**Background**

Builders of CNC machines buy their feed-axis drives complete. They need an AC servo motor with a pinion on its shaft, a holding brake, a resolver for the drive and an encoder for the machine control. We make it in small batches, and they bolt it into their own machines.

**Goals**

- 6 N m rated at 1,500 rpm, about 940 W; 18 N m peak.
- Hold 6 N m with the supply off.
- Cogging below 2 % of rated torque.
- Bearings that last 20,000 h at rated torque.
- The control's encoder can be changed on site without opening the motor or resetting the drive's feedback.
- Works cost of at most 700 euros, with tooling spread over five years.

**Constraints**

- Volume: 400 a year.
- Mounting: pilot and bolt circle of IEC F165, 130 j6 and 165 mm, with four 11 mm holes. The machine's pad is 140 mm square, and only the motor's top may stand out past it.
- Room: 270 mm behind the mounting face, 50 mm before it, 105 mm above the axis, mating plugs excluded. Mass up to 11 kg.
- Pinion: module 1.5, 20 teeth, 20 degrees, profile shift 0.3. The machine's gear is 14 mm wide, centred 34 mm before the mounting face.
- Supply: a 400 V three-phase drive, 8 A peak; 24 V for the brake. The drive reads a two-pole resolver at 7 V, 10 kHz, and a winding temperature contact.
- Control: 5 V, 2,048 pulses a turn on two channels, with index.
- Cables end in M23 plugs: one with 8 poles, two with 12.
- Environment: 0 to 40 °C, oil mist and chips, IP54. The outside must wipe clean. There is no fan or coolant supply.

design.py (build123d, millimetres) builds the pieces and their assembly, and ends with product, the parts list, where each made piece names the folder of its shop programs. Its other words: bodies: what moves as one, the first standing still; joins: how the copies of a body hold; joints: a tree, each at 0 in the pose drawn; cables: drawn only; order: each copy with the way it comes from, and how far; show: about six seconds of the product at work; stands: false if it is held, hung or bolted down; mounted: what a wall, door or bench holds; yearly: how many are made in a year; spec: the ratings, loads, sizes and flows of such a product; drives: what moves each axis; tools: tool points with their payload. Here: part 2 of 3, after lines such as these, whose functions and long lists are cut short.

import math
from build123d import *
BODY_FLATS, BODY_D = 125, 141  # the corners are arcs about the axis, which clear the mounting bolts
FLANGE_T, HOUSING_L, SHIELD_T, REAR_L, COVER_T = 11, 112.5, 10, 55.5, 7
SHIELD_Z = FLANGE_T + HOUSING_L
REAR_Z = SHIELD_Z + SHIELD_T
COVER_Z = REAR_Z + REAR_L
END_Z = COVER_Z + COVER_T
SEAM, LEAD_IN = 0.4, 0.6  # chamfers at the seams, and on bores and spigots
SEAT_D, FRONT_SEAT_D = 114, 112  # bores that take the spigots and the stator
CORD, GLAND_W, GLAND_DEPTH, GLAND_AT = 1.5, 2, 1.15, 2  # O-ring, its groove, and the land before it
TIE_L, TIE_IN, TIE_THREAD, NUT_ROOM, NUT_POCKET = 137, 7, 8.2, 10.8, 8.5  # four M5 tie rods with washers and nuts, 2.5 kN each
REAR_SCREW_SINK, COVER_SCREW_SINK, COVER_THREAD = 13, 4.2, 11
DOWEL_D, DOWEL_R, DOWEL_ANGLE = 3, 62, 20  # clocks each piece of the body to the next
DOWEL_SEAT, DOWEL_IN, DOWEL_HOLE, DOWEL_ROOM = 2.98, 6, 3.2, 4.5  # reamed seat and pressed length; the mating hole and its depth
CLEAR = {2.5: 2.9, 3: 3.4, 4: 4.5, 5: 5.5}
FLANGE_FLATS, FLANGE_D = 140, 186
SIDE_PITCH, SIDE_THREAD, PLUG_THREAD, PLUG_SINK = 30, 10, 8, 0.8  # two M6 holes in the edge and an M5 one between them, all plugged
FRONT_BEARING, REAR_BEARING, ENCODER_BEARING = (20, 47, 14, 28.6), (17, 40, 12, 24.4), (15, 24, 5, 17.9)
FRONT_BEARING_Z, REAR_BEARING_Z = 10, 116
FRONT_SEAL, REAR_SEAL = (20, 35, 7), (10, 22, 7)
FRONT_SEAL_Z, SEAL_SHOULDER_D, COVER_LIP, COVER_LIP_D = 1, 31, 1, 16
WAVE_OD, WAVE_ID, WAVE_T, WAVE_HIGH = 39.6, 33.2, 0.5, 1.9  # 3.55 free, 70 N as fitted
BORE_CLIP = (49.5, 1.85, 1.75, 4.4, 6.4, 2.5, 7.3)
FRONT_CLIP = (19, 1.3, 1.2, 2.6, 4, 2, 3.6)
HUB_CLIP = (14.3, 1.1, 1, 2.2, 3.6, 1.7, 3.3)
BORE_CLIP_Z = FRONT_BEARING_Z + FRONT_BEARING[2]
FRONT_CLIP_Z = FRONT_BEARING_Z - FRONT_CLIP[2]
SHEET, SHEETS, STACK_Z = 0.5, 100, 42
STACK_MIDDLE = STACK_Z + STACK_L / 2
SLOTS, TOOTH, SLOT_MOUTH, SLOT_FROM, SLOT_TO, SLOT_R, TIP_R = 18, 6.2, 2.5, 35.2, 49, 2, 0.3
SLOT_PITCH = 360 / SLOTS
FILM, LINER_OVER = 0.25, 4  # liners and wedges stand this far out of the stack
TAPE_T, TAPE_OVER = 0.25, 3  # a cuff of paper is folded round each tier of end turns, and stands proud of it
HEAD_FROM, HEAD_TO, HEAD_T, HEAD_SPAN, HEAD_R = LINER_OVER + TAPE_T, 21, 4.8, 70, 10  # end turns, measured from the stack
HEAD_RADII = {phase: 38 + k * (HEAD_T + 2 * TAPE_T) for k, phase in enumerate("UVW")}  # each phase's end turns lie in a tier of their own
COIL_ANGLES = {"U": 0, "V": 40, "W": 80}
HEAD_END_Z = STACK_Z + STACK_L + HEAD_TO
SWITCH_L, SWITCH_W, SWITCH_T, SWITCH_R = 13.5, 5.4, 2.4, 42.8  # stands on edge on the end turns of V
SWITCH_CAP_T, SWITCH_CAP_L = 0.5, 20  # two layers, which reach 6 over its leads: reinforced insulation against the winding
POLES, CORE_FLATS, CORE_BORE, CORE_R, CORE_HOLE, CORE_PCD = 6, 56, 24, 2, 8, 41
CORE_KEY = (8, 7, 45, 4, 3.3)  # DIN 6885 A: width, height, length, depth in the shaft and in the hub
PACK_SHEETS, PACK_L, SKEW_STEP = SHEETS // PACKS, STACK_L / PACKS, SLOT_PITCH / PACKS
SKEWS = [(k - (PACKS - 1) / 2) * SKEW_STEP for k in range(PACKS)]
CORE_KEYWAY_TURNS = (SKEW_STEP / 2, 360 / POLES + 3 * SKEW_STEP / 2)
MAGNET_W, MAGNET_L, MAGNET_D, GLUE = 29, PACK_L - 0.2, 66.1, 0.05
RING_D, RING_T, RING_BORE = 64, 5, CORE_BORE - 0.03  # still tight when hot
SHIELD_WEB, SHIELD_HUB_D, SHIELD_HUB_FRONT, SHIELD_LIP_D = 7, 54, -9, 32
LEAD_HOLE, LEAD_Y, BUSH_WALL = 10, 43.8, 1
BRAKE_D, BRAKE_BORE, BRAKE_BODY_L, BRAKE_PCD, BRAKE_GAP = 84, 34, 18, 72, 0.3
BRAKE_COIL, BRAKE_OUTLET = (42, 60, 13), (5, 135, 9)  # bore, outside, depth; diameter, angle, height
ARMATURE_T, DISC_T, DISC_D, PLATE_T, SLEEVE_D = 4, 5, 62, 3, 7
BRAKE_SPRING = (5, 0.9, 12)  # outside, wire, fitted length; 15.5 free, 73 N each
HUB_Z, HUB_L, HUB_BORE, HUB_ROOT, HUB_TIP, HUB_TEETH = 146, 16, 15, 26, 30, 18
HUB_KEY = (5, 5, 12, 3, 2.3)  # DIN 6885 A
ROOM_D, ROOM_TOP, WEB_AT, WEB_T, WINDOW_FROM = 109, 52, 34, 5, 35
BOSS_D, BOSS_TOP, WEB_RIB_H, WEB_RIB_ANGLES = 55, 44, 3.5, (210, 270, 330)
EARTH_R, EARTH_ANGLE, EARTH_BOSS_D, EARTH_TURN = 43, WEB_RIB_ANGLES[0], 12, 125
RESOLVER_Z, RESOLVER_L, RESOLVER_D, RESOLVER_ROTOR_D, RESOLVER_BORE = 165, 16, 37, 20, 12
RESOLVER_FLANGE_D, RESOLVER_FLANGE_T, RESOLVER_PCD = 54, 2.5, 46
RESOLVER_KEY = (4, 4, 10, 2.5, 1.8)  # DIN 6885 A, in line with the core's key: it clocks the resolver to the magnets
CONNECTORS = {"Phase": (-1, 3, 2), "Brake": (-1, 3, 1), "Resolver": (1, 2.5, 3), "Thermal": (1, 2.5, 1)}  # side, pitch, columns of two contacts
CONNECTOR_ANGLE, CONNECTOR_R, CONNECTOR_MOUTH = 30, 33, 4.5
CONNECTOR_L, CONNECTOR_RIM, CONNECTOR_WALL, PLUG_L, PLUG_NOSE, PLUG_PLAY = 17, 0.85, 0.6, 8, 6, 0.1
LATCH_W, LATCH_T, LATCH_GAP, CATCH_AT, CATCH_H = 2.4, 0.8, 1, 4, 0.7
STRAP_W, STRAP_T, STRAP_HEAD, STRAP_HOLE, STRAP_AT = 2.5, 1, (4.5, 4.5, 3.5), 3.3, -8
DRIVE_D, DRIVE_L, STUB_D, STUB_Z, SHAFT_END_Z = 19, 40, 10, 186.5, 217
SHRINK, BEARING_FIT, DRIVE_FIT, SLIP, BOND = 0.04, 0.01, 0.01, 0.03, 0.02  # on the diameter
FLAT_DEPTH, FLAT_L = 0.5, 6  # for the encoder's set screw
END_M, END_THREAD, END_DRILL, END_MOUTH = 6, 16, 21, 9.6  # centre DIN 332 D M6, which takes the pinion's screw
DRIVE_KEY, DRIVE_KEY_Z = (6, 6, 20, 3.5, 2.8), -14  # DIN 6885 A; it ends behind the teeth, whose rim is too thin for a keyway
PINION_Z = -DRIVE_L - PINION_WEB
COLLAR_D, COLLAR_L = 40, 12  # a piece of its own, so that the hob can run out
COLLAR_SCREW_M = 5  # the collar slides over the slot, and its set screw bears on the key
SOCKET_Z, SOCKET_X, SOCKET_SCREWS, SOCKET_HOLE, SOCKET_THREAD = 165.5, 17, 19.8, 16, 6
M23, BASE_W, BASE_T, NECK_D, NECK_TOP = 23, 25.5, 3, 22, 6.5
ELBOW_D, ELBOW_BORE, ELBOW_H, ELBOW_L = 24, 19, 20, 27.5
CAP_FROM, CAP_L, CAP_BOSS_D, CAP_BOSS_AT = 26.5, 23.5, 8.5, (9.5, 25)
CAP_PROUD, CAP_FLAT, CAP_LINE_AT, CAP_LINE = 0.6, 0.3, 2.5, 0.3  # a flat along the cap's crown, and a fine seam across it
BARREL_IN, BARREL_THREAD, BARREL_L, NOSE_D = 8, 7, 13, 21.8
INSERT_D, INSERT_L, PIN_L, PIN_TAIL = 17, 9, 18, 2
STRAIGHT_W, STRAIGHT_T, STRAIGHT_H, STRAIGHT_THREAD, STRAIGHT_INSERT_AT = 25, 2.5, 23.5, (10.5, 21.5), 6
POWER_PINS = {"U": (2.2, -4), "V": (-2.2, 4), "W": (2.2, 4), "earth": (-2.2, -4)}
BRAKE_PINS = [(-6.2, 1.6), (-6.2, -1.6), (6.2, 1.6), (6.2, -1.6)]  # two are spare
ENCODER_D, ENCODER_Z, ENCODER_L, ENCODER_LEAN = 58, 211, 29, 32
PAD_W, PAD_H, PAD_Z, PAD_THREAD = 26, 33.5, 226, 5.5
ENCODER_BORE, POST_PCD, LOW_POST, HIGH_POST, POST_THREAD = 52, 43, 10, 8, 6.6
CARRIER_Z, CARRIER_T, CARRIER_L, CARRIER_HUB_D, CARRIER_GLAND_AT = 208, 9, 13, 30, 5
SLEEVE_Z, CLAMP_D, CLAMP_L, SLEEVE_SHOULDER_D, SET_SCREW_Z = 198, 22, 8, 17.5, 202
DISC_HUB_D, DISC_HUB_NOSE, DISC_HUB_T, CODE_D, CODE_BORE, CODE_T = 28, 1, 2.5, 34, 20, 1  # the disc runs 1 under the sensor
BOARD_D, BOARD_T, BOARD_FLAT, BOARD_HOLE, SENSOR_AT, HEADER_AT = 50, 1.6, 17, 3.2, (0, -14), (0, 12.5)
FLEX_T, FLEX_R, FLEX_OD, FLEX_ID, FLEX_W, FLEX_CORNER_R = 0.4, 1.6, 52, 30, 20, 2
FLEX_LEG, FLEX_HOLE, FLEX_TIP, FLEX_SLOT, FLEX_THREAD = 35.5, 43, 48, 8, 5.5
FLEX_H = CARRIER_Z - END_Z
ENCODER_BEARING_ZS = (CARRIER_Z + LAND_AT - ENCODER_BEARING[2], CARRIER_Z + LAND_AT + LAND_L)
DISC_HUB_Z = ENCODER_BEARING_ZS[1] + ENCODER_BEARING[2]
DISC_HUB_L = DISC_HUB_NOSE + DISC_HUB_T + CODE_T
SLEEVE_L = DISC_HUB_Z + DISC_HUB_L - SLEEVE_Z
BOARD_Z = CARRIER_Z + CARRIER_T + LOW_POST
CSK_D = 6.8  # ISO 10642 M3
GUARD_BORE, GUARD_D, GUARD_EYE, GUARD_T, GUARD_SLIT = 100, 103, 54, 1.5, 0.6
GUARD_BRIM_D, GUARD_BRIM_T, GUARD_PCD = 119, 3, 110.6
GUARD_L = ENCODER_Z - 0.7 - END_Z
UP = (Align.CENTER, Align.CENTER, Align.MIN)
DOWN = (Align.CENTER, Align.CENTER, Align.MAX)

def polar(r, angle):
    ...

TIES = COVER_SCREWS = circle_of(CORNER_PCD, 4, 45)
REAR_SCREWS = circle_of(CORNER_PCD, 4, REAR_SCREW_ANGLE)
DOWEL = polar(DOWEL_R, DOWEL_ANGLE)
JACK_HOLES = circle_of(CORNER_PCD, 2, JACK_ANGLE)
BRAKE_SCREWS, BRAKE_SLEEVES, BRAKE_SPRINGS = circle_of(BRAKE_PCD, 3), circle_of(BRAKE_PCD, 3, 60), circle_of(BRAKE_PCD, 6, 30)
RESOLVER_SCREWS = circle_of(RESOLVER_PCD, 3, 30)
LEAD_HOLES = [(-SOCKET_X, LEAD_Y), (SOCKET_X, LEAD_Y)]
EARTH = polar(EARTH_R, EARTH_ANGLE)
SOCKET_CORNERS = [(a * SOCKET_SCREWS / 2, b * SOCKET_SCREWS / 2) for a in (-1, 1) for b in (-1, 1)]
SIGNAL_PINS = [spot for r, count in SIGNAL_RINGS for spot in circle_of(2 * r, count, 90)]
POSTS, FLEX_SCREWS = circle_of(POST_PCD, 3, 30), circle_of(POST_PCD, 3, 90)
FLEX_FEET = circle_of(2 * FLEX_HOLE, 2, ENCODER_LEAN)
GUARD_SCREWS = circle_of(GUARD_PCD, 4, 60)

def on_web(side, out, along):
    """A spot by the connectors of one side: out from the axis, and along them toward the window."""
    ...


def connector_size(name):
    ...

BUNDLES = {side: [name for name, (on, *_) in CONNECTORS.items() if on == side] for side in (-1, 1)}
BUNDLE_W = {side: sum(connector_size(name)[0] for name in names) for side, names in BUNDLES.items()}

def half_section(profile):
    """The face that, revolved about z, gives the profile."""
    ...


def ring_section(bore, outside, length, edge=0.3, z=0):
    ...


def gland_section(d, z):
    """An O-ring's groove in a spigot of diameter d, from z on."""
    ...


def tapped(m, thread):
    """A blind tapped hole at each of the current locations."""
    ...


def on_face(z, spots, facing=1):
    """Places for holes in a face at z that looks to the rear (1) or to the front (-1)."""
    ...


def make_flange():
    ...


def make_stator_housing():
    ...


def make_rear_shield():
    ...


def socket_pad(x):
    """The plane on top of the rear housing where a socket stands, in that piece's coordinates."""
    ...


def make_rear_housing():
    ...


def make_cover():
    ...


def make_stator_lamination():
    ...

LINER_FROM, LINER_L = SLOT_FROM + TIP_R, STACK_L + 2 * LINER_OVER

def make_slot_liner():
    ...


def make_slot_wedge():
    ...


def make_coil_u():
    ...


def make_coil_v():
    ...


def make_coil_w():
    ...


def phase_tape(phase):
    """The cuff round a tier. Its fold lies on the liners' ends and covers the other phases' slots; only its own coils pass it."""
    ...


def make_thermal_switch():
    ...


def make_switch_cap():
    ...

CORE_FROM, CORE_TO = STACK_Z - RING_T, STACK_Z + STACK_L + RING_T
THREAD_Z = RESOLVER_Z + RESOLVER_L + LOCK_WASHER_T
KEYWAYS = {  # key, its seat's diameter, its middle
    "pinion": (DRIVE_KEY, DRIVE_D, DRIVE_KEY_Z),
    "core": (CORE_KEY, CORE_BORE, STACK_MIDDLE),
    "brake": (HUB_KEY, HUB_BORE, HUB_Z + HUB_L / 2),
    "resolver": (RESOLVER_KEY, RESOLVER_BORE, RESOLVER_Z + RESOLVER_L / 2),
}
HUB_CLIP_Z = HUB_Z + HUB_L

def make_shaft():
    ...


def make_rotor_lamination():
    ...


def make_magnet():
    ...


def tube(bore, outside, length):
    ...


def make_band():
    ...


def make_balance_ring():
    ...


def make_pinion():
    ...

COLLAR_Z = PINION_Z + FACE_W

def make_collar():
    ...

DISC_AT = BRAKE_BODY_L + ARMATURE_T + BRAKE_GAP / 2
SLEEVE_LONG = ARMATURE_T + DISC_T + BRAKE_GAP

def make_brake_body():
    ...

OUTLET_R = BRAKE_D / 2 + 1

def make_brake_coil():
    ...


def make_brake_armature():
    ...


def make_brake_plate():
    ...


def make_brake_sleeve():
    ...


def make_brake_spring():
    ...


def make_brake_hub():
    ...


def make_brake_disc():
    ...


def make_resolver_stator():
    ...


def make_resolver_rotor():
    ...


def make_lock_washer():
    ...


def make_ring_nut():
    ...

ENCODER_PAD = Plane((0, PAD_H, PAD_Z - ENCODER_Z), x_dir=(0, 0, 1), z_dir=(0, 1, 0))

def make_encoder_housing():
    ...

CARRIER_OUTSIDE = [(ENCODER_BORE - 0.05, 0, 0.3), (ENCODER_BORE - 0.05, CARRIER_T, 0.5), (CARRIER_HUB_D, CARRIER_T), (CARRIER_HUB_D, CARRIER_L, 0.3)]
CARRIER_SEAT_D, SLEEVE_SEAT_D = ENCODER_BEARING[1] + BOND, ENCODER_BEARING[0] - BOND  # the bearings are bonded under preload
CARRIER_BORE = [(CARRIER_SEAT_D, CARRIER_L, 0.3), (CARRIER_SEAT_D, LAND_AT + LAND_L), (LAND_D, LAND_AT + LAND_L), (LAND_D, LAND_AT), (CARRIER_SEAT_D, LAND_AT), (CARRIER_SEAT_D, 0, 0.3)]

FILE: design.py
def make_encoder_carrier():
    with BuildPart() as carrier:
        revolve(half_section(CARRIER_OUTSIDE + CARRIER_BORE), Axis.Z)
        revolve(gland_section(ENCODER_BORE, CARRIER_GLAND_AT), Axis.Z, mode=Mode.SUBTRACT)
        with on_face(CARRIER_T, POSTS):  # all blind, so that none passes the O-ring by
            tapped(3, POST_THREAD)
        with on_face(0, FLEX_SCREWS, -1):
            tapped(3, FLEX_THREAD)
    return carrier.part


SLEEVE_SEAT_AT, SLEEVE_DEPTH = ENCODER_BEARING_ZS[0] - SLEEVE_Z, SHAFT_END_Z + 1.5 - SLEEVE_Z
SLEEVE_PROFILE = [
    (STUB_D, 0, 0.5), (CLAMP_D, 0, 0.5), (CLAMP_D, CLAMP_L, 0.5), (SLEEVE_SHOULDER_D, CLAMP_L), (SLEEVE_SHOULDER_D, SLEEVE_SEAT_AT),
    (SLEEVE_SEAT_D, SLEEVE_SEAT_AT), (SLEEVE_SEAT_D, SLEEVE_L, 0.5), (0, SLEEVE_L), (0, SLEEVE_DEPTH + 0.3 * STUB_D), (STUB_D, SLEEVE_DEPTH),
]
SET_SCREW_ANGLES = (90, 180)


def make_hollow_shaft():
    with BuildPart() as sleeve:
        revolve(half_section(SLEEVE_PROFILE), Axis.Z)
        for angle in SET_SCREW_ANGLES:
            with Locations(Plane((*polar(CLAMP_D / 2, angle), SET_SCREW_Z - SLEEVE_Z), z_dir=(*polar(1, angle), 0))):
                Hole(4 / 2, CLAMP_D / 2)
    return sleeve.part


DISC_SEAT_AT = DISC_HUB_NOSE + DISC_HUB_T
DISC_HUB_PROFILE = [
    (SLEEVE_SEAT_D + SLIP, 0, 0.3), (SLEEVE_SHOULDER_D, 0), (SLEEVE_SHOULDER_D, DISC_HUB_NOSE), (DISC_HUB_D, DISC_HUB_NOSE), (DISC_HUB_D, DISC_SEAT_AT),
    (CODE_BORE - 0.1, DISC_SEAT_AT), (CODE_BORE - 0.1, DISC_HUB_L, 0.3), (SLEEVE_SEAT_D + SLIP, DISC_HUB_L),
]


def make_disc_hub():
    with BuildPart() as hub:
        revolve(half_section(DISC_HUB_PROFILE), Axis.Z)
    return hub.part


def make_code_disc():
    with BuildPart() as disc:
        revolve(ring_section(CODE_BORE, CODE_D, CODE_T, 0.2), Axis.Z)
    return disc.part


def make_encoder_board():
    with BuildPart() as board:
        with BuildSketch():
            Circle(BOARD_D / 2)
            with Locations((0, BOARD_FLAT)):
                Rectangle(BOARD_D, BOARD_D, align=(Align.CENTER, Align.MIN), mode=Mode.SUBTRACT)
            with Locations(*POSTS):
                Circle(BOARD_HOLE / 2, mode=Mode.SUBTRACT)
        extrude(amount=BOARD_T)
    return board.part


def make_flexure():
    """A ring on the encoder, z = 0 at its face, with two legs that reach to the motor's cover."""
    inner, outer = FLEX_R, FLEX_R + FLEX_T
    with BuildPart() as flexure:
        with BuildSketch(Plane.XZ) as leg:
            Polygon((0, 0), (0, -FLEX_T), (FLEX_LEG - FLEX_T, -FLEX_T), (FLEX_LEG - FLEX_T, -FLEX_H), (FLEX_TIP, -FLEX_H), (FLEX_TIP, FLEX_T - FLEX_H), (FLEX_LEG, FLEX_T - FLEX_H), (FLEX_LEG, 0), align=None)
            for x, y, radius in ((FLEX_LEG, 0, outer), (FLEX_LEG - FLEX_T, -FLEX_T, inner), (FLEX_LEG - FLEX_T, -FLEX_H, outer), (FLEX_LEG, FLEX_T - FLEX_H, inner)):
                fillet(leg.vertices().sort_by_distance((x, y, 0))[0], radius)
        extrude(amount=FLEX_W / 2, both=True)
        fillet(flexure.edges().filter_by(Axis.Z).group_by(Axis.X)[-1], FLEX_CORNER_R)
        with BuildSketch(Plane.XY.offset(-FLEX_H)):
            with Locations((FLEX_HOLE, 0)):
                SlotOverall(FLEX_SLOT, CLEAR[3], rotation=90)
        extrude(amount=FLEX_T, mode=Mode.SUBTRACT)
        mirror(about=Plane.YZ)
        Cylinder(FLEX_OD / 2, FLEX_T, align=DOWN)
        Hole(FLEX_ID / 2, FLEX_T)
        with Locations(*FLEX_SCREWS):
            Hole(CLEAR[3] / 2, FLEX_T)
    return flexure.part


def make_gap_guard():
    """Half of the guard ring, z = 0 on the motor's cover."""
    under = GUARD_L - GUARD_T
    with BuildPart() as guard:
        revolve(half_section([
            (GUARD_BORE, 0), (GUARD_BRIM_D, 0), (GUARD_BRIM_D, GUARD_BRIM_T, 0.2), (GUARD_D, GUARD_BRIM_T), (GUARD_D, GUARD_L, LEAD_IN),
            (GUARD_EYE, GUARD_L), (GUARD_EYE, under), (GUARD_BORE, under),
        ]), Axis.Z)
        with on_face(GUARD_BRIM_T, GUARD_SCREWS):
            CounterSinkHole(CLEAR[3] / 2, CSK_D / 2, GUARD_BRIM_T, 90)
        split(bisect_by=Plane.YZ.offset(GUARD_SLIT / 2))
    return guard.part


SENSOR_SIZE, HEADER_SIZE = (3.95, 3.4, 1), (15.75, 6, 4.25)


def make_optical_sensor():
    with BuildPart() as sensor:
        Box(*SENSOR_SIZE, align=DOWN)
    return sensor.part


def make_board_plug():
    with BuildPart() as plug:
        Box(*HEADER_SIZE, align=UP)
    return plug.part


# ================================================================ Sockets, bought


def socket_plate(width, thickness, screw):
    """The square foot of a socket, with the groove for its O-ring."""
    with BuildPart() as plate:
        with BuildSketch():
            RectangleRounded(width, width, (width - SOCKET_SCREWS) / 2)
            with Locations(*SOCKET_CORNERS):
                Circle(screw / 2 + 0.1, mode=Mode.SUBTRACT)
        extrude(amount=thickness)
        add(tube(SOCKET_RING - 0.5, SOCKET_RING - 0.5 + 2 * GLAND_W, GLAND_DEPTH), mode=Mode.SUBTRACT)
    return plate.part


SOCKET_RING = 18


def m23_thread(start, end):
    """Profile points of the bare M23 x 1 coupling thread, its turns drawn as rings."""
    root = M23 - 0.9
    return [(root, start), *[(d, start + turn + at) for turn in range(int(end - start)) for d, at in ((M23, 0.4), (M23, 0.6), (root, 1))]]


def make_socket_foot():
    with BuildPart() as foot:
        add(socket_plate(BASE_W, BASE_T, 3))
        revolve(half_section([(0, BASE_T), (NECK_D, BASE_T), (NECK_D, NECK_TOP), (ELBOW_BORE, NECK_TOP), (ELBOW_BORE, NECK_TOP + 3, 0.4), (0, NECK_TOP + 3)]), Axis.Z)
        Hole(SOCKET_HOLE / 2)
    return foot.part


def mitred(d, start, length):
    """An upright and a level round of diameter d that meet in a mitre."""
    mitre = Plane((0, 0, ELBOW_H), z_dir=(1, 0, 1))
    with BuildPart() as upright:
        with Locations((0, 0, start)):
            Cylinder(d / 2, 2 * ELBOW_H, align=UP, rotation=(0, 0, 90))
        split(bisect_by=mitre, keep=Keep.BOTTOM)
    with BuildPart() as elbow:
        with Locations(Plane((-ELBOW_H, 0, ELBOW_H), x_dir=(0, 1, 0), z_dir=(1, 0, 0))):
            Cylinder(d / 2, ELBOW_H + length, align=UP)
        split(bisect_by=mitre, keep=Keep.TOP)
        add(upright.part)
    return elbow.part


def make_socket_elbow():
    along = Plane((0, 0, ELBOW_H), x_dir=(0, 1, 0), z_dir=(1, 0, 0))
    catch = Plane((CAP_BOSS_AT[0], 0, CAP_BOSS_AT[1]), z_dir=(0, 1, 0))
    with BuildPart() as cap:
        with Locations(along.offset(-ELBOW_H)):
            Cylinder(ELBOW_D / 2 + CAP_PROUD, ELBOW_H + CAP_L, align=UP)
        with Locations(along.offset(CAP_LINE_AT)):
            add(tube(ELBOW_D + CAP_PROUD / 2, 2 * ELBOW_D, CAP_LINE), mode=Mode.SUBTRACT)
        split(bisect_by=Plane.XY.offset(CAP_FROM))
        split(bisect_by=Plane.XY.offset(ELBOW_H + ELBOW_D / 2 + CAP_PROUD - CAP_FLAT), keep=Keep.BOTTOM)
        split(bisect_by=Plane((0.4, 0, ELBOW_H), z_dir=(1, 0, 1)))
    with BuildPart() as seam:
        with Locations(((CAP_L + ELBOW_H - CAP_FROM) / 2 + SEAM, 0, CAP_FROM)):
            Box(CAP_L + CAP_FROM - ELBOW_H - 2 * SEAM, 2 * ELBOW_D, 2 * SEAM, align=DOWN)
        with Locations(catch):
            Cylinder(CAP_BOSS_D / 2 + 2 * SEAM, 2 * ELBOW_D)
        with Locations(along):
            Cylinder(ELBOW_D / 2 - SEAM, 2 * ELBOW_L, mode=Mode.SUBTRACT)
        split(bisect_by=Plane.XY.offset(CAP_FROM - 2 * SEAM))
    with BuildPart() as elbow:
        add(mitred(ELBOW_D, NECK_TOP, ELBOW_L))
        add(cap.part)
        add(seam.part, mode=Mode.SUBTRACT)
        with Locations(catch):
            Cylinder(CAP_BOSS_D / 2, ELBOW_D + 0.6)
        for at in (CAP_L + 0.5, CAP_L + 2.2):  # grooves of the sealing collar
            with Locations(along.offset(at)):
                add(tube(ELBOW_D - 1.2, ELBOW_D + 2, 0.8), mode=Mode.SUBTRACT)
        add(mitred(ELBOW_BORE, 0, ELBOW_L + 1), mode=Mode.SUBTRACT)
    return elbow.part


def make_socket_barrel():
    """z = 0 at the elbow's mouth."""
    with BuildPart() as barrel:
        revolve(half_section([
            (INSERT_D, -BARREL_IN), (ELBOW_BORE, -BARREL_IN), (ELBOW_BORE, 0), *m23_thread(0, BARREL_THREAD), (NOSE_D, BARREL_L, 0.5),
            (ELBOW_BORE, BARREL_L), (ELBOW_BORE, 1), (INSERT_D, 1),
        ]), Axis.Z)
        with Locations((0, ELBOW_BORE / 2, 1)):
            Box(1.5, 2, BARREL_L - 2, align=UP)  # the key
    return barrel.part


def make_straight_socket():
    start, end = STRAIGHT_THREAD
    with BuildPart() as socket:
        add(socket_plate(STRAIGHT_W, STRAIGHT_T, 2.5))
        revolve(half_section([
            (0, STRAIGHT_T), (22.6, STRAIGHT_T), (22.6, 5.5, 0.4), (20.6, 5.5), (20.6, 7), (NOSE_D, 7), *m23_thread(start, end),
            (NOSE_D, STRAIGHT_H, 0.3), (0, STRAIGHT_H),
        ]), Axis.Z)
        with GridLocations(0, 2 * M23 - 1, 1, 2):  # flats on the thread
            with Locations((0, 0, start)):
                Box(M23, M23, end - start, align=UP, mode=Mode.SUBTRACT)
        with Locations((0, 0, STRAIGHT_H)):
            CounterBoreHole(INSERT_D / 2, ELBOW_BORE / 2 + 0.3, STRAIGHT_H - STRAIGHT_INSERT_AT - INSERT_L + 1, STRAIGHT_H - STRAIGHT_INSERT_AT)
        Hole(SOCKET_HOLE / 2)
        with Locations((ELBOW_BORE / 2, 0, STRAIGHT_INSERT_AT + INSERT_L - 1)):
            Box(2, 1.5, STRAIGHT_H - STRAIGHT_INSERT_AT - INSERT_L, align=UP)  # the key
    return socket.part


def contact_carrier(pins):
    with BuildPart() as insert:
        Cylinder(INSERT_D / 2, INSERT_L, align=UP)
        for d, spots in pins:
            with Locations(*spots):
                Hole(d / 2)
    return insert.part


def make_power_insert():
    return contact_carrier([(2, POWER_PINS.values()), (1, BRAKE_PINS)])


def make_signal_insert():
    return contact_carrier([(1, SIGNAL_PINS)])


def contact(d):
    """z = 0 at the insert's back."""
    with BuildPart() as pin:
        with Locations((0, 0, -PIN_TAIL)):
            Cylinder(d / 2, PIN_L, align=UP)
        chamfer(pin.edges().sort_by(Axis.Z)[-1], 0.3 * d)
    return pin.part


def make_power_contact():
    return contact(2)


def make_signal_contact():
    return contact(1)


# ================================================================ Connectors, bought: they mate along x, with the mouth at x = 0 and the latch on top; contacts undrawn


def cavities(name):
    """Places of the contacts, across and up."""
    _, pitch, columns = CONNECTORS[name]
    return [((column - (columns - 1) / 2) * pitch, CONNECTOR_RIM / 2 + (row + 0.5) * pitch) for column in range(columns) for row in range(2)]


def nose_outline(name, play=0):
    """The plug's nose; one cut corner keys it."""
    width, height = connector_size(name)
    with BuildSketch(Plane.YZ) as nose:
        with Locations((0, height / 2)):
            Rectangle(width - 2 * CONNECTOR_WALL - play, height - 2 * CONNECTOR_WALL - play)
        chamfer(nose.vertices().sort_by_distance((width, 0, 0))[0], 1)
    return nose.sketch


def connector(name):
    width, height = connector_size(name)
    with BuildPart() as shell:
        Box(CONNECTOR_L, width, height, align=(Align.MAX, Align.CENTER, Align.MIN))
        extrude(nose_outline(name), -PLUG_NOSE - PLUG_PLAY, mode=Mode.SUBTRACT)
        with BuildSketch(Plane.XZ):
            Polygon((-CATCH_AT, height), (-1, height), (0.6 - CATCH_AT, height + CATCH_H), (-CATCH_AT, height + CATCH_H), align=None)
        extrude(amount=LATCH_W / 2, both=True)
    return shell.part


def plug(name):
    width, height = connector_size(name)
    arm, hook, post = height + LATCH_GAP, -CATCH_AT - PLUG_PLAY, PLUG_L / 2
    with BuildPart() as shell:
        with Locations((0, 0, PLUG_PLAY)):
            Box(PLUG_L, width - 2 * PLUG_PLAY, height - PLUG_PLAY, align=(Align.MIN, Align.CENTER, Align.MIN))
        extrude(nose_outline(name, PLUG_PLAY), -PLUG_NOSE)
        chamfer(shell.faces().sort_by(Axis.X)[0].edges(), 0.3)
        with BuildSketch(Plane.XZ):
            Polygon(
                (post, height), (post + 1, height), (post + 1, arm), (PLUG_L, arm), (PLUG_L, arm + LATCH_T), (hook - 2, arm + LATCH_T), (hook - 2, arm),
                (hook - 0.6, height + 0.2), (hook, height + 0.2), (hook, arm), (post, arm), align=None,
            )
        extrude(amount=LATCH_W / 2, both=True)
    return shell.part


def cable_tie(side):
    """Round the connectors of one side and through the web, whose floor is z = 0."""
    height = connector_size(BUNDLES[side][0])[1]
    with BuildPart() as tie:
        with BuildSketch(Plane.YZ):
            with Locations((0, (height - WEB_T) / 2)):
                RectangleRounded(BUNDLE_W[side] + 2 * STRAP_T, height + WEB_T + 2 * STRAP_T, STRAP_T)
                Rectangle(BUNDLE_W[side], height + WEB_T, mode=Mode.SUBTRACT)
        extrude(amount=STRAP_W / 2, both=True)
        with Locations((0, 0, height)):
            Box(*STRAP_HEAD, align=UP)
    return tie.part


# ================================================================ Standard parts


def ball_track(bore, outside, play=0):
    """The ring that a bearing's balls sweep."""
    with BuildPart() as track:
        Torus((bore + outside) / 4, 0.15 * (outside - bore) + play)
    return track.part


def inner_ring(bore, outside, width, shoulder):
    edge = min(0.6, width / 16)
    with BuildPart() as ring:
        revolve(half_section([(bore, 0, edge), (shoulder, 0), (shoulder, width), (bore, width, edge)]), Axis.Z)
        with Locations((0, 0, width / 2)):
            add(ball_track(bore, outside, 0.02), mode=Mode.SUBTRACT)
    return ring.part


def outer_ring(bore, outside, width, shoulder):
    """The outer ring, with the balls' track and both shields."""
    edge, lip, rim, sunk = min(0.6, width / 16), shoulder + 0.2, outside - 0.3 * (outside - bore), 0.2
    with BuildPart() as ring:
        revolve(half_section([(lip, sunk), (rim, sunk), (rim, 0), (outside, 0, edge), (outside, width, edge), (rim, width), (rim, width - sunk), (lip, width - sunk)]), Axis.Z)
        with Locations((0, 0, width / 2)):
            add(ball_track(bore, outside))
    return ring.part


def lip_seal(shaft, outside, width):
    """Type AS; the air side lies on z = 0."""
    r, h = shaft / 2, (outside - shaft) / 2
    case = [(0.93, 0), (1, 0.1), (1, 0.9), (0.93, 1), (0.76, 1), (0.72, 0.95), (0.72, 0.28)]
    lip = [(0.3, 0.28), (0.25, 0.42), (0.3, 0.56), (0.3, 0.76), (0.36, 0.8), (0.36, 0.88), (0.3, 0.95), (0.23, 0.95), (0, 0.72), (0.205, 0.28), (0.22, 0)]
    dust = [(0.25, 0.02), (0.25, 0.2), (0, 0.1), (0, 0.04)]
    with BuildPart() as seal:
        revolve(half_section([(2 * (r + a * h), b * width) for a, b in case] + [(2 * (r + a * width), b * width) for a, b in lip]), Axis.Z)
        revolve(half_section([(2 * (r + a * width), b * width) for a, b in dust]), Axis.Z)
    return seal.part


FLANGE_RING, BODY_RING, ENCODER_RING = (seat - 2.5 for seat in (FRONT_SEAT_D, SEAT_D, ENCODER_BORE))  # O-rings' bores, as stretched into their grooves


def o_ring(bore):
    with BuildPart() as ring:
        Torus((bore + CORD) / 2, CORD / 2)
    return ring.part


def make_wave_washer():
    wave = (WAVE_HIGH - WAVE_T) / 2
    rims = [Edge.make_spline([(*polar(d / 2, a), wave + wave * math.cos(math.radians(3 * a))) for a in range(0, 360, 10)], periodic=True) for d in (WAVE_ID, WAVE_OD)]
    with BuildPart() as washer:
        extrude(Face.make_surface_from_curves(*rims), WAVE_T, dir=(0, 0, 1))
    return washer.part


def bore_circlip(groove, slot, thickness, width, lug, hole, gap):
    outer = groove / 2
    reach, across = outer - lug + hole, gap / 2 + hole
    turn = math.asin(across / reach)
    with BuildPart() as ring:
        with BuildSketch():
            Circle(outer + width)
            with Locations((0, -0.2 * width)):
                Circle(outer - 0.8 * width, mode=Mode.SUBTRACT)
            with Locations(Rot(0, 0, math.degrees(turn)) * Pos(-gap / 4, -outer)):
                Rectangle(2 * hole + gap / 2, 2 * lug)
            mirror(about=Plane.YZ)
            Circle(outer, mode=Mode.INTERSECT)
            Rectangle(gap, 2 * outer, align=(Align.CENTER, Align.MAX), mode=Mode.SUBTRACT)
            with Locations(*[(side * across, -reach * math.cos(turn)) for side in (-1, 1)]):
                Circle(hole / 2, mode=Mode.SUBTRACT)
        extrude(amount=thickness)
    return ring.part


def shaft_circlip(groove, slot, thickness, width, lug, hole, gap):
    inner, across = groove / 2, gap / 2 + hole
    with BuildPart() as ring:
        with BuildSketch():
            with Locations((0, 0.2 * width)):
                Circle(inner + 0.8 * width)
            with Locations((-across, -0.6 * inner), (across, -0.6 * inner)):
                Rectangle(2 * hole, inner + lug, align=(Align.CENTER, Align.MAX))
            Circle(inner + lug, mode=Mode.INTERSECT)
            Circle(inner, mode=Mode.SUBTRACT)
            Rectangle(gap, inner + 2 * lug, align=(Align.CENTER, Align.MAX), mode=Mode.SUBTRACT)
            with Locations(*[(side * across, -math.sqrt((inner + lug - hole) ** 2 - across**2)) for side in (-1, 1)]):
                Circle(hole / 2, mode=Mode.SUBTRACT)
        extrude(amount=thickness)
    return ring.part


def parallel_key(width, height, length):
    with BuildPart() as key:
        with BuildSketch():
            SlotOverall(length, width)
        extrude(amount=height)
        chamfer(key.edges().filter_by(Plane.XY), 0.3)
    return key.part


def dowel(d, length):
    with BuildPart() as pin:
        Cylinder(d / 2, length, align=UP)
        chamfer(pin.edges().filter_by(GeomType.CIRCLE), 0.1 * d)
    return pin.part


def shank_section(m, length, head):
    return half_section([(0, -length), (m, -length, 0.12 * m), *head])


def hex_socket(flats, top, depth):
    with BuildPart() as socket:
        with BuildSketch(Plane.XY.offset(top)):
            RegularPolygon(flats / 2, 6, major_radius=False)
        extrude(amount=-depth)
    return socket.part


def cap_screw(m, length):
    """ISO 4762."""
    head, flats = {3: (5.5, 2.5), 4: (7, 3)}[m]
    with BuildPart() as screw:
        revolve(shank_section(m, length, [(m, 0), (head, 0), (head, m, 0.1 * m), (0, m)]), Axis.Z)
        add(hex_socket(flats, m, 0.55 * m), mode=Mode.SUBTRACT)
    return screw.part


def pan_screw(m, length):
    """ISO 7045."""
    head, high = {2.5: (5, 2.1), 3: (5.6, 2.4), 4: (8, 3.1)}[m]
    with BuildPart() as screw:
        revolve(shank_section(m, length, [(m, 0), (head, 0), (head, high), (0, high)]), Axis.Z)
        fillet(screw.edges().sort_by(Axis.Z)[-1], 0.55 * high)
        with Locations((0, 0, high)):
            for turn in (0, 90):
                Box(0.55 * head, 0.12 * head, 0.55 * high, align=DOWN, rotation=(0, 0, turn), mode=Mode.SUBTRACT)
    return screw.part


def make_pinion_screw():
    """ISO 7380 M6 x 16."""
    head, high, rim, crown = 10.5, 3.3, 0.5, 4.2
    with BuildPart() as screw:
        with BuildSketch(Plane.XZ):
            with BuildLine():
                Polyline((crown / 2, high), (0, high), (0, 0), (head / 2, 0), (head / 2, rim))
                RadiusArc((head / 2, rim), (crown / 2, high), -head / 2)
            make_face()
        revolve(axis=Axis.Z)
        revolve(shank_section(END_M, END_THREAD, [(END_M, 0), (0, 0)]), Axis.Z)
        add(hex_socket(4, high, 2.1), mode=Mode.SUBTRACT)
    return screw.part


def countersunk_screw(m, length):
    """ISO 10642."""
    head = 2.24 * m
    with BuildPart() as screw:
        revolve(shank_section(m, length, [(m, (m - head) / 2), (head, 0), (0, 0)]), Axis.Z)
        add(hex_socket(m / 2 + 0.5, 0, 0.44 * m), mode=Mode.SUBTRACT)
    return screw.part


def set_screw(m, length):
    """ISO 4026."""
    with BuildPart() as screw:
        revolve(shank_section(m, length, [(m, 0), (0, 0)]), Axis.Z)
        add(hex_socket(m / 2, 0, 0.39 * length), mode=Mode.SUBTRACT)
    return screw.part


def threaded_rod(m, length):
    """DIN 976."""
    with BuildPart() as rod:
        revolve(shank_section(m, length, [(m, 0), (0, 0)]), Axis.Z)
    return rod.part


def make_tie_nut():
    """ISO 4032 M5."""
    flats, corners, high = 8, 9.3, 4.7
    with BuildPart() as nut:
        with BuildSketch():
            RegularPolygon(flats / 2, 6, major_radius=False)
        extrude(amount=high)
        revolve(half_section([(5, 0), (flats, 0), (corners, 0.5), (corners, high - 0.5), (flats, high), (5, high)]), Axis.Z, mode=Mode.INTERSECT)
    return nut.part


def standoff(length):
    """M3, 5.5 across flats, with a 6 mm stud."""
    with BuildPart() as post:
        with BuildSketch():
            RegularPolygon(5.5 / 2, 6, major_radius=False, rotation=30)
        extrude(amount=length)
        revolve(shank_section(3, 6, [(3, 0), (0, 0)]), Axis.Z)
        with Locations((0, 0, length)):
            Hole(3 / 2, 6)
    return post.part


LUG_T, LUG_BARREL, LUG_END, SPRING_WASHER_T = 0.75, 3.3, 11, 0.9


def make_spring_washer():
    """DIN 127 B for M4, pressed flat."""
    with BuildPart() as washer:
        add(tube(4.1, 7.6, SPRING_WASHER_T))
        Box(4, 0.4, SPRING_WASHER_T, align=(Align.MAX, Align.CENTER, Align.MIN), mode=Mode.SUBTRACT)
    return washer.part


def make_earth_lug():
    with BuildPart() as lug:
        with BuildSketch():
            Circle(4)
            Rectangle(7, 2.8, align=(Align.MIN, Align.CENTER))
            Circle(4.3 / 2, mode=Mode.SUBTRACT)
        extrude(amount=LUG_T)
        with BuildSketch(Plane.YZ.offset(LUG_END)):
            with Locations((0, LUG_BARREL / 2)):
                Circle(LUG_BARREL / 2)
                Circle(LUG_BARREL / 2 - LUG_T, mode=Mode.SUBTRACT)
        extrude(amount=-4.8)
    return lug.part


# ================================================================ Places

MOTOR = Plane((0, 0, FLANGE_FLATS / 2), x_dir=(0, 1, 0), z_dir=(1, 0, 0)).location
ENCODER = MOTOR * Rot(0, 0, ENCODER_LEAN)
OVER = Rot(180, 0, 0)
WASHER_T, TIE_WASHER_T = 0.5, 1


def at(z, spot=(0, 0), turn=0, frame=MOTOR):
    return frame * Location((*spot, z), turn)


def radial(z, r, angle):
    """A place on the motor at radius r, with its z pointing away from the axis and its x along it."""
    return MOTOR * Plane((*polar(r, angle), z), x_dir=(0, 0, 1), z_dir=(*polar(1, angle), 0)).location


SOCKETS = [at(REAR_Z) * socket_pad(x).location for x in (-SOCKET_X, SOCKET_X)]  # power, signal
MOUTHS = [at(SOCKET_Z + ELBOW_L, (x, BODY_FLATS / 2 + ELBOW_H)) for x in (-SOCKET_X, SOCKET_X)]
INSERTS = [mouth * Pos(0, 0, -BARREL_IN) for mouth in MOUTHS]
PAD = at(ENCODER_Z, frame=ENCODER) * ENCODER_PAD.location
PAD_INSERT = PAD * Pos(0, 0, STRAIGHT_INSERT_AT)
SLOT_ANGLES = [(k + 0.5) * SLOT_PITCH for k in range(SLOTS)]
COIL_TURNS = range(0, 360, 720 // POLES)
WEB_Z = REAR_Z - SHIELD_WEB
KEY_PLACES = {name: radial(z, seat / 2 - key[3], 90) for name, (key, seat, z) in KEYWAYS.items()}
SWITCH_PLACE = Location((0, 0, HEAD_END_Z + SWITCH_CAP_T + SWITCH_W / 2), COIL_ANGLES["V"]) * Pos(SWITCH_R, SWITCH_CAP_T - SWITCH_CAP_L / 2)
FLOOR_Z = REAR_Z + WEB_AT + WEB_T
LUG = at(REAR_Z + BOSS_TOP, EARTH, EARTH_TURN)


def cuff_places(phase):
    return [at(STACK_MIDDLE, turn=COIL_ANGLES[phase]) * way * Pos(0, 0, LINER_L / 2) for way in (OVER, Location())]


def rotor_sheet_place(k):
    """The front packs lie face up, the rear ones turned over; the outer ones sit on the second keyway."""
    skew = SKEWS[k // PACK_SHEETS]
    turn = CORE_KEYWAY_TURNS[abs(skew) > SKEW_STEP]
    return at(STACK_Z + k * SHEET, turn=-turn) if skew < 0 else at(STACK_Z + (k + 1) * SHEET, turn=turn) * Rot(0, 180, 0)


def connector_out(name):
    """How far a connector's middle lies from the axis."""
    names = BUNDLES[CONNECTORS[name][0]]
    return CONNECTOR_R + sum(connector_size(other)[0] for other in names[: names.index(name)]) + connector_size(name)[0] / 2


def web_place(side, out, along):
    return at(FLOOR_Z, on_web(side, out, along), 90 + side * CONNECTOR_ANGLE)


CONNECTOR_PLACES = {name: web_place(side, connector_out(name), CONNECTOR_MOUTH) for name, (side, *_) in CONNECTORS.items()}
STRAP_PLACES = {side: web_place(side, CONNECTOR_R + width / 2, STRAP_AT) for side, width in BUNDLE_W.items()}

if __name__ == "__main__":
    stator_sheet, rotor_sheet, liner, wedge, magnet = make_stator_lamination(), make_rotor_lamination(), make_slot_liner(), make_slot_wedge(), make_magnet()
    coil_u, coil_v, coil_w = make_coil_u(), make_coil_v(), make_coil_w()
    balance_ring, short_dowel, body_ring, socket_ring, washer = make_balance_ring(), dowel(DOWEL_D, 10), o_ring(BODY_RING), o_ring(SOCKET_RING), tube(3.2, 7, WASHER_T)
    foot, elbow, barrel, signal_insert, contact_1, contact_2 = make_socket_foot(), make_socket_elbow(), make_socket_barrel(), make_signal_insert(), make_signal_contact(), make_power_contact()
    sleeve, spring, small_inner, small_outer = make_brake_sleeve(), make_brake_spring(), inner_ring(*ENCODER_BEARING), outer_ring(*ENCODER_BEARING)
    tie_rod, tie_nut, bush = threaded_rod(5, TIE_L), make_tie_nut(), tube(LEAD_HOLE - 2 * BUSH_WALL, LEAD_HOLE - GLUE, SHIELD_WEB)
    rear_screw, cover_screw, brake_screw, plate_screw = cap_screw(4, 50), cap_screw(4, 12), cap_screw(4, 25), countersunk_screw(4, 20)
    resolver_screw, socket_screw, pad_screw, flex_screw, lid_screw, grub = cap_screw(3, 10), pan_screw(3, 8), pan_screw(2.5, 6), cap_screw(3, 5), countersunk_screw(3, 8), set_screw(4, 5)
    low_post, high_post, gap_guard, edge_plug = standoff(LOW_POST), standoff(HIGH_POST), make_gap_guard(), set_screw(6, 8)
    tie_washer, inner_tape, middle_tape, outer_tape = tube(5.3, 10, TIE_WASHER_T), phase_tape("U"), phase_tape("V"), phase_tape("W")
    plate_z = REAR_Z + BRAKE_BODY_L + SLEEVE_LONG
    resolver_face = REAR_Z + BOSS_TOP + RESOLVER_FLANGE_T
    gland = GLAND_AT + GLAND_W / 2
    assembly = Compound(children=[
        at(0) * make_flange(),  # Flange-1
        at(FLANGE_T) * make_stator_housing(),  # Stator housing-1
        at(SHIELD_Z) * make_rear_shield(),  # Rear shield-1

        at(REAR_Z) * make_rear_housing(),  # Rear housing-1
        at(COVER_Z) * make_cover(),  # Cover-1
        radial(FLANGE_T / 2, FLANGE_FLATS / 2 - PLUG_SINK, 180) * set_screw(5, 6),  # Flange plug-1
        *[radial(FLANGE_T / 2, FLANGE_FLATS / 2 - PLUG_SINK, 180) * Pos(0, y, 0) * edge_plug for y in (-SIDE_PITCH / 2, SIDE_PITCH / 2)],  # Edge plug
        *[at(FLANGE_T - TIE_IN + TIE_L, spot) * tie_rod for spot in TIES],  # Tie rod
        *[at(REAR_Z, spot) * tie_washer for spot in TIES],  # Tie washer
        *[at(REAR_Z + TIE_WASHER_T, spot) * tie_nut for spot in TIES],  # Tie nut
        *[at(COVER_Z - REAR_SCREW_SINK, spot) * rear_screw for spot in REAR_SCREWS],  # Rear housing screw
        *[at(END_Z - COVER_SCREW_SINK, spot) * cover_screw for spot in COVER_SCREWS],  # Cover screw
        *[at(z - DOWEL_IN, DOWEL) * short_dowel for z in (FLANGE_T, COVER_Z)],  # Short dowel
        at(SHIELD_Z - 5, DOWEL) * dowel(DOWEL_D, 20),  # Long dowel-1
        *[at(WEB_Z, spot) * bush for spot in LEAD_HOLES],  # Lead bush
        at(FLANGE_T + gland) * o_ring(FLANGE_RING),  # Flange O ring-1
        *[at(z) * body_ring for z in (SHIELD_Z - gland, REAR_Z + gland, COVER_Z - gland)],  # Body O ring
        *[at(STACK_Z + k * SHEET) * stator_sheet for k in range(SHEETS)],  # Stator lamination
        *[at(STACK_Z - LINER_OVER, turn=angle) * liner for angle in SLOT_ANGLES],  # Slot liner
        *[at(STACK_Z - LINER_OVER, turn=angle) * wedge for angle in SLOT_ANGLES],  # Slot wedge
        *[at(STACK_MIDDLE, turn=COIL_ANGLES["U"] + turn) * coil_u for turn in COIL_TURNS],  # Coil U
        *[at(STACK_MIDDLE, turn=COIL_ANGLES["V"] + turn) * coil_v for turn in COIL_TURNS],  # Coil V
        *[at(STACK_MIDDLE, turn=COIL_ANGLES["W"] + turn) * coil_w for turn in COIL_TURNS],  # Coil W
        *[place * inner_tape for place in cuff_places("U")],  # Inner phase tape
        *[place * middle_tape for place in cuff_places("V")],  # Middle phase tape
        *[place * outer_tape for place in cuff_places("W")],  # Outer phase tape
        MOTOR * SWITCH_PLACE * make_thermal_switch(),  # Thermal switch-1
        MOTOR * SWITCH_PLACE * make_switch_cap(),  # Insulating cap-1
        at(0) * make_shaft(),  # Shaft-1
        *[at(z) * balance_ring for z in (CORE_FROM, CORE_TO - RING_T)],  # Balance ring
        *[rotor_sheet_place(k) * rotor_sheet for k in range(SHEETS)],  # Rotor lamination
        KEY_PLACES["core"] * parallel_key(*CORE_KEY[:3]),  # Core key-1
        *[at(STACK_Z + (row + 0.5) * PACK_L - MAGNET_L / 2, turn=k * 360 / POLES + skew) * magnet for row, skew in enumerate(SKEWS) for k in range(POLES)],  # Magnet
        at(STACK_Z) * make_band(),  # Band-1
        at(FRONT_BEARING_Z) * inner_ring(*FRONT_BEARING),  # Front bearing inner-1
        at(FRONT_BEARING_Z) * outer_ring(*FRONT_BEARING),  # Front bearing outer-1
        at(REAR_BEARING_Z) * inner_ring(*REAR_BEARING),  # Rear bearing inner-1
        at(REAR_BEARING_Z) * outer_ring(*REAR_BEARING),  # Rear bearing outer-1
        at(BORE_CLIP_Z) * bore_circlip(*BORE_CLIP),  # Bore circlip-1
        at(FRONT_CLIP_Z) * shaft_circlip(*FRONT_CLIP),  # Front circlip-1
        at(REAR_BEARING_Z + REAR_BEARING[2]) * make_wave_washer(),  # Wave washer-1
        at(FRONT_SEAL_Z) * lip_seal(*FRONT_SEAL),  # Front seal-1
        at(END_Z - COVER_LIP) * OVER * lip_seal(*REAR_SEAL),  # Rear seal-1
        at(PINION_Z) * make_pinion(),  # Pinion-1
        KEY_PLACES["pinion"] * parallel_key(*DRIVE_KEY[:3]),  # Pinion key-1
        at(PINION_Z) * OVER * make_pinion_screw(),  # Pinion screw-1
        at(COLLAR_Z) * make_collar(),  # Collar-1
        radial(COLLAR_Z + COLLAR_L / 2, COLLAR_D / 2, 90) * set_screw(COLLAR_SCREW_M, 8),  # Collar screw-1
        at(REAR_Z) * make_brake_body(),  # Brake body-1
        at(REAR_Z) * make_brake_coil(),  # Brake coil-1
        at(REAR_Z + BRAKE_BODY_L) * make_brake_armature(),  # Brake armature-1
        at(plate_z) * make_brake_plate(),  # Brake plate-1
        *[at(REAR_Z + BRAKE_BODY_L, spot) * sleeve for spot in BRAKE_SLEEVES],  # Brake sleeve
        *[at(REAR_Z + BRAKE_BODY_L - BRAKE_SPRING[2], spot) * spring for spot in BRAKE_SPRINGS],  # Brake spring
        *[at(plate_z + PLATE_T, spot) * plate_screw for spot in BRAKE_SLEEVES],  # Brake plate screw
        at(REAR_Z + DISC_AT) * make_brake_disc(),  # Brake disc-1
        at(HUB_Z) * make_brake_hub(),  # Brake hub-1
        *[at(REAR_Z + BRAKE_BODY_L, spot) * brake_screw for spot in BRAKE_SCREWS],  # Brake screw
        KEY_PLACES["brake"] * parallel_key(*HUB_KEY[:3]),  # Key-1
        at(HUB_CLIP_Z) * shaft_circlip(*HUB_CLIP),  # Hub circlip-1
        at(RESOLVER_Z) * make_resolver_stator(),  # Resolver stator-1
        at(RESOLVER_Z) * make_resolver_rotor(),  # Resolver rotor-1
        KEY_PLACES["resolver"] * parallel_key(*RESOLVER_KEY[:3]),  # Resolver key-1
        at(RESOLVER_Z + RESOLVER_L) * make_lock_washer(),  # Lock washer-1
        at(THREAD_Z) * make_ring_nut(),  # Ring nut-1
        *[at(resolver_face, spot) * washer for spot in RESOLVER_SCREWS],  # Washer
        *[at(resolver_face + WASHER_T, spot) * resolver_screw for spot in RESOLVER_SCREWS],  # Resolver screw
        LUG * make_earth_lug(),  # Earth lug-1
        LUG * Pos(0, 0, LUG_T) * make_spring_washer(),  # Spring washer-1
        LUG * Pos(0, 0, LUG_T + SPRING_WASHER_T) * pan_screw(4, 8),  # Earth screw-1
        CONNECTOR_PLACES["Phase"] * connector("Phase"),  # Phase connector-1
        CONNECTOR_PLACES["Phase"] * plug("Phase"),  # Phase plug-1
        CONNECTOR_PLACES["Brake"] * connector("Brake"),  # Brake connector-1
        CONNECTOR_PLACES["Brake"] * plug("Brake"),  # Brake plug-1
        CONNECTOR_PLACES["Resolver"] * connector("Resolver"),  # Resolver connector-1
        CONNECTOR_PLACES["Resolver"] * plug("Resolver"),  # Resolver plug-1
        CONNECTOR_PLACES["Thermal"] * connector("Thermal"),  # Thermal connector-1
        CONNECTOR_PLACES["Thermal"] * plug("Thermal"),  # Thermal plug-1
        STRAP_PLACES[-1] * cable_tie(-1),  # Power cable tie-1
        STRAP_PLACES[1] * cable_tie(1),  # Signal cable tie-1
        *[place * foot for place in SOCKETS],  # Socket foot
        *[place * elbow for place in SOCKETS],  # Socket elbow
        *[place * barrel for place in MOUTHS],  # Socket barrel
        *[place * Pos(0, 0, GLAND_DEPTH / 2) * socket_ring for place in (*SOCKETS, PAD)],  # Socket O ring
        *[place * Pos(x, y, BASE_T) * socket_screw for place in SOCKETS for x, y in SOCKET_CORNERS],  # Socket screw
        INSERTS[0] * make_power_insert(),  # Power insert-1
        *[place * signal_insert for place in (INSERTS[1], PAD_INSERT)],  # Signal insert
        *[INSERTS[0] * Pos(spot) * contact_2 for spot in POWER_PINS.values()],  # Power contact
        *[INSERTS[0] * Pos(spot) * contact_1 for spot in BRAKE_PINS],  # Signal contact
        *[place * Pos(spot) * contact_1 for place in (INSERTS[1], PAD_INSERT) for spot in SIGNAL_PINS],  # Signal contact
        at(ENCODER_Z, frame=ENCODER) * make_encoder_housing(),  # Encoder housing-1
        at(CARRIER_Z, frame=ENCODER) * make_encoder_carrier(),  # Encoder carrier-1
        at(CARRIER_Z + CARRIER_GLAND_AT + GLAND_W / 2) * o_ring(ENCODER_RING),  # Encoder O ring-1
        at(SLEEVE_Z) * make_hollow_shaft(),  # Hollow shaft-1
        *[radial(SET_SCREW_Z, tip + 5, angle) * grub for angle, tip in zip(SET_SCREW_ANGLES, (STUB_D / 2 - FLAT_DEPTH, (STUB_D - SLIP) / 2))],  # Set screw
        *[at(z) * small_inner for z in ENCODER_BEARING_ZS],  # Encoder bearing inner
        *[at(z) * small_outer for z in ENCODER_BEARING_ZS],  # Encoder bearing outer
        at(DISC_HUB_Z) * make_disc_hub(),  # Disc hub-1
        at(DISC_HUB_Z + DISC_SEAT_AT) * make_code_disc(),  # Code disc-1
        *[at(CARRIER_Z + CARRIER_T, spot, frame=ENCODER) * low_post for spot in POSTS],  # Low standoff
        at(BOARD_Z, frame=ENCODER) * make_encoder_board(),  # Encoder board-1
        at(BOARD_Z, SENSOR_AT, frame=ENCODER) * make_optical_sensor(),  # Optical sensor-1
        at(BOARD_Z + BOARD_T, HEADER_AT, frame=ENCODER) * make_board_plug(),  # Board plug-1
        *[at(BOARD_Z + BOARD_T, spot, frame=ENCODER) * high_post for spot in POSTS],  # High standoff
        *[at(ENCODER_Z + ENCODER_L - 0.04, spot, frame=ENCODER) * lid_screw for spot in POSTS],  # Encoder screw
        PAD * make_straight_socket(),  # Encoder socket-1
        *[PAD * Pos(x, y, STRAIGHT_T) * pad_screw for x, y in SOCKET_CORNERS],  # Encoder socket screw
        at(CARRIER_Z, frame=ENCODER) * make_flexure(),  # Flexure-1
        *[at(CARRIER_Z - FLEX_T, spot, frame=ENCODER) * OVER * flex_screw for spot in FLEX_SCREWS],  # Flexure screw
        *[at(END_Z + FLEX_T, spot) * washer for spot in FLEX_FEET],  # Washer
        *[at(END_Z + FLEX_T + WASHER_T, spot) * flex_screw for spot in FLEX_FEET],  # Flexure screw
        *[at(END_Z - PLUG_SINK, spot) * grub for spot in JACK_HOLES],  # Set screw
        *[at(END_Z, turn=turn) * gap_guard for turn in (0, 180)],  # Gap guard
        *[at(END_Z + GUARD_BRIM_T - 0.04, spot) * lid_screw for spot in GUARD_SCREWS],  # Encoder screw
    ])


# ================================================================ Leads

FALLING = (0, -1, 0)
BARREL_Y = BODY_FLATS / 2 + ELBOW_H
TAIL_Z = SOCKET_Z + ELBOW_L - BARREL_IN - PIN_TAIL
LANE_FROM = 13  # where the leads from the sockets come in over the web
PHASE_WIRE, EARTH_WIRE, BRAKE_WIRE, SWITCH_WIRE, SIGNAL_WIRE, LINK_WIRE = 1.8, 2, 1.4, 1.4, 0.9, 1.2


def lead(d, colour, *points, frame=MOTOR):
    """A wire through (point, direction) pairs."""
    origin = frame.position
    placed = lambda v: (frame * Pos(*v)).position
    return {"d": d, "finish": f"{colour} plastic", "through": [["frame", [round(v, 2) for v in placed(p)], [round(v, 3) for v in (placed(way) - origin).normalized()]] for p, way in points]}


def wire(d, colour, *corners):
    """A wire along straight runs, bent at each corner to three diameters."""
    points = [Vector(corner) for corner in corners]
    ways = [(b - a).normalized() for a, b in zip(points, points[1:])]
    bends = []
    for corner, before, after in zip(points[1:], ways, ways[1:]):
        setback = 3 * d * math.tan(math.radians(before.get_angle(after)) / 2)
        bends += [(corner - before * setback, before), (corner + after * setback, after)]
    return lead(d, colour, (points[0], ways[0]), *bends, (points[-1], ways[-1]))


def over_web(side, out, along, high):
    return (*on_web(side, out, along), FLOOR_Z + high)


def from_socket(side, pin, lane, drop):
    """From a contact's tail round the elbow, down through the roof to y = drop, and back through the window into its lane (out, high) beside the connectors."""
    x, y, z = side * SOCKET_X + pin[0], BARREL_Y + pin[1], SOCKET_Z - pin[1]
    return [(x, y, TAIL_Z), (x, y, z), (x, drop, z), over_web(side, lane[0], LANE_FROM, lane[1])]


def cavity(name, k, along):
    """A point in line with the k-th contact of a connector."""
    across, high = cavities(name)[k]
    return over_web(CONNECTORS[name][0], connector_out(name) + across, along, high)


def pigtail(d, colour, pin, drop, lane, beyond, name, k):
    """From a socket to a connector: along its lane, and round into the connector's back from beyond it."""
    side, back = CONNECTORS[name][0], CONNECTOR_MOUTH - CONNECTOR_L
    return wire(d, colour, *from_socket(side, pin, lane, drop), over_web(side, lane[0], back - beyond, lane[1]), cavity(name, k, back - beyond), cavity(name, k, back))


def from_plug(name, k, run):
    """Straight out of a plug's back."""
    return [cavity(name, k, CONNECTOR_MOUTH + PLUG_L + along) for along in (0, run)]


def through_shield(name, k, run, spot):
    """From a plug through the window, forward over the brake and through the shield at that spot."""
    back, corner = from_plug(name, k, run)
    return [back, corner, (*corner[:2], SOCKET_Z - 10), (*spot, REAR_Z + 4)]


def on_head(phase, angle, z=HEAD_END_Z):
    return (*polar(HEAD_RADII[phase], angle), z)


def round_way(angle, sense=1):
    return (*polar(sense, angle + 90), 0)


def coil_link(phase, turn):
    """From one coil of a phase to the next, along their tier."""
    start, z = COIL_ANGLES[phase] + turn + HEAD_SPAN / 2, HEAD_END_Z - HEAD_R - 3
    return lead(LINK_WIRE, "brown", *[(on_head(phase, start + k * (120 - HEAD_SPAN) / 2, z), round_way(start + k * (120 - HEAD_SPAN) / 2)) for k in range(3)])


def star_link(phase, angle, u_angle):
    """An arch over the cuffs from the last coil of V or W to the last coil of U."""
    top = HEAD_END_Z + TAPE_OVER + 3
    return wire(LINK_WIRE, "brown", on_head(phase, angle), on_head(phase, angle, top), on_head("U", u_angle, top), on_head("U", u_angle))


def phase_lead(phase, colour, k, run, spot, angle):
    """From the phase plug into its tier's cuff, to the start of the first coil."""
    return wire(PHASE_WIRE, colour, *through_shield("Phase", k, run, spot), (*spot, WEB_Z - 1), on_head(phase, angle, HEAD_END_Z + TAPE_OVER + 1), on_head(phase, angle))


def brake_lead(colour, k, run, aside):
    angle, z = BRAKE_OUTLET[1] + aside, REAR_Z + BRAKE_OUTLET[2]
    back, corner = from_plug("Brake", k, run)
    outside = polar(OUTLET_R + 5, angle)
    return wire(BRAKE_WIRE, colour, back, corner, (*corner[:2], z + 20), (*outside, z + 8), (*outside, z), (*polar(OUTLET_R, angle), z))


def resolver_lead(k, colour):
    angle, z = 62 + 2.5 * k, REAR_Z + BOSS_TOP + RESOLVER_FLANGE_T / 2
    rim = RESOLVER_FLANGE_D / 2
    return wire(SIGNAL_WIRE, colour, *from_plug("Resolver", k, 5 + 0.5 * k), (*polar(rim + 7 + k, angle), z), (*polar(rim, angle), z))


def switch_lead(k, run, spot):
    """Double-insulated, from the thermal plug into the switch's cap."""
    end, turn = ((SWITCH_PLACE * Pos(0, y, (0.5 - k) * SWITCH_W / 2)).position for y in (SWITCH_L, SWITCH_CAP_L + 2))
    return wire(SWITCH_WIRE, "white", *through_shield("Thermal", k, run, spot), (*spot, WEB_Z - 1), turn, end)


def encoder_lead(k, pin):
    tail = (pin[1], PAD_H + STRAIGHT_INSERT_AT - PIN_TAIL, PAD_Z + pin[0])
    end = (1.25 * (k - 4.5), HEADER_AT[1] + HEADER_SIZE[1] / 2, BOARD_Z + BOARD_T + HEADER_SIZE[2] / 2)
    return lead(0.7, "grey", (tail, FALLING), ((tail[0], PAD_H - 4, tail[2]), FALLING), (end, FALLING), frame=ENCODER)


lug_end = Vector(*EARTH, REAR_Z + BOSS_TOP + LUG_BARREL / 2) + Vector(polar(LUG_END, EARTH_TURN))
EARTH_LANE = (51, 9)
RESOLVER_COLOURS = ("red", "black", "yellow", "blue", "orange", "white")
RESOLVER_WAYS = [(48, (50, 2), 6.5), (48, (51, 5), 6), (50, (47.5, 5), 4.5), (48, (49, 6.5), 4.5), (46, (46.5, 2.5), 5.5), (48, (47.5, 4), 3.5)]  # drop, lane, beyond
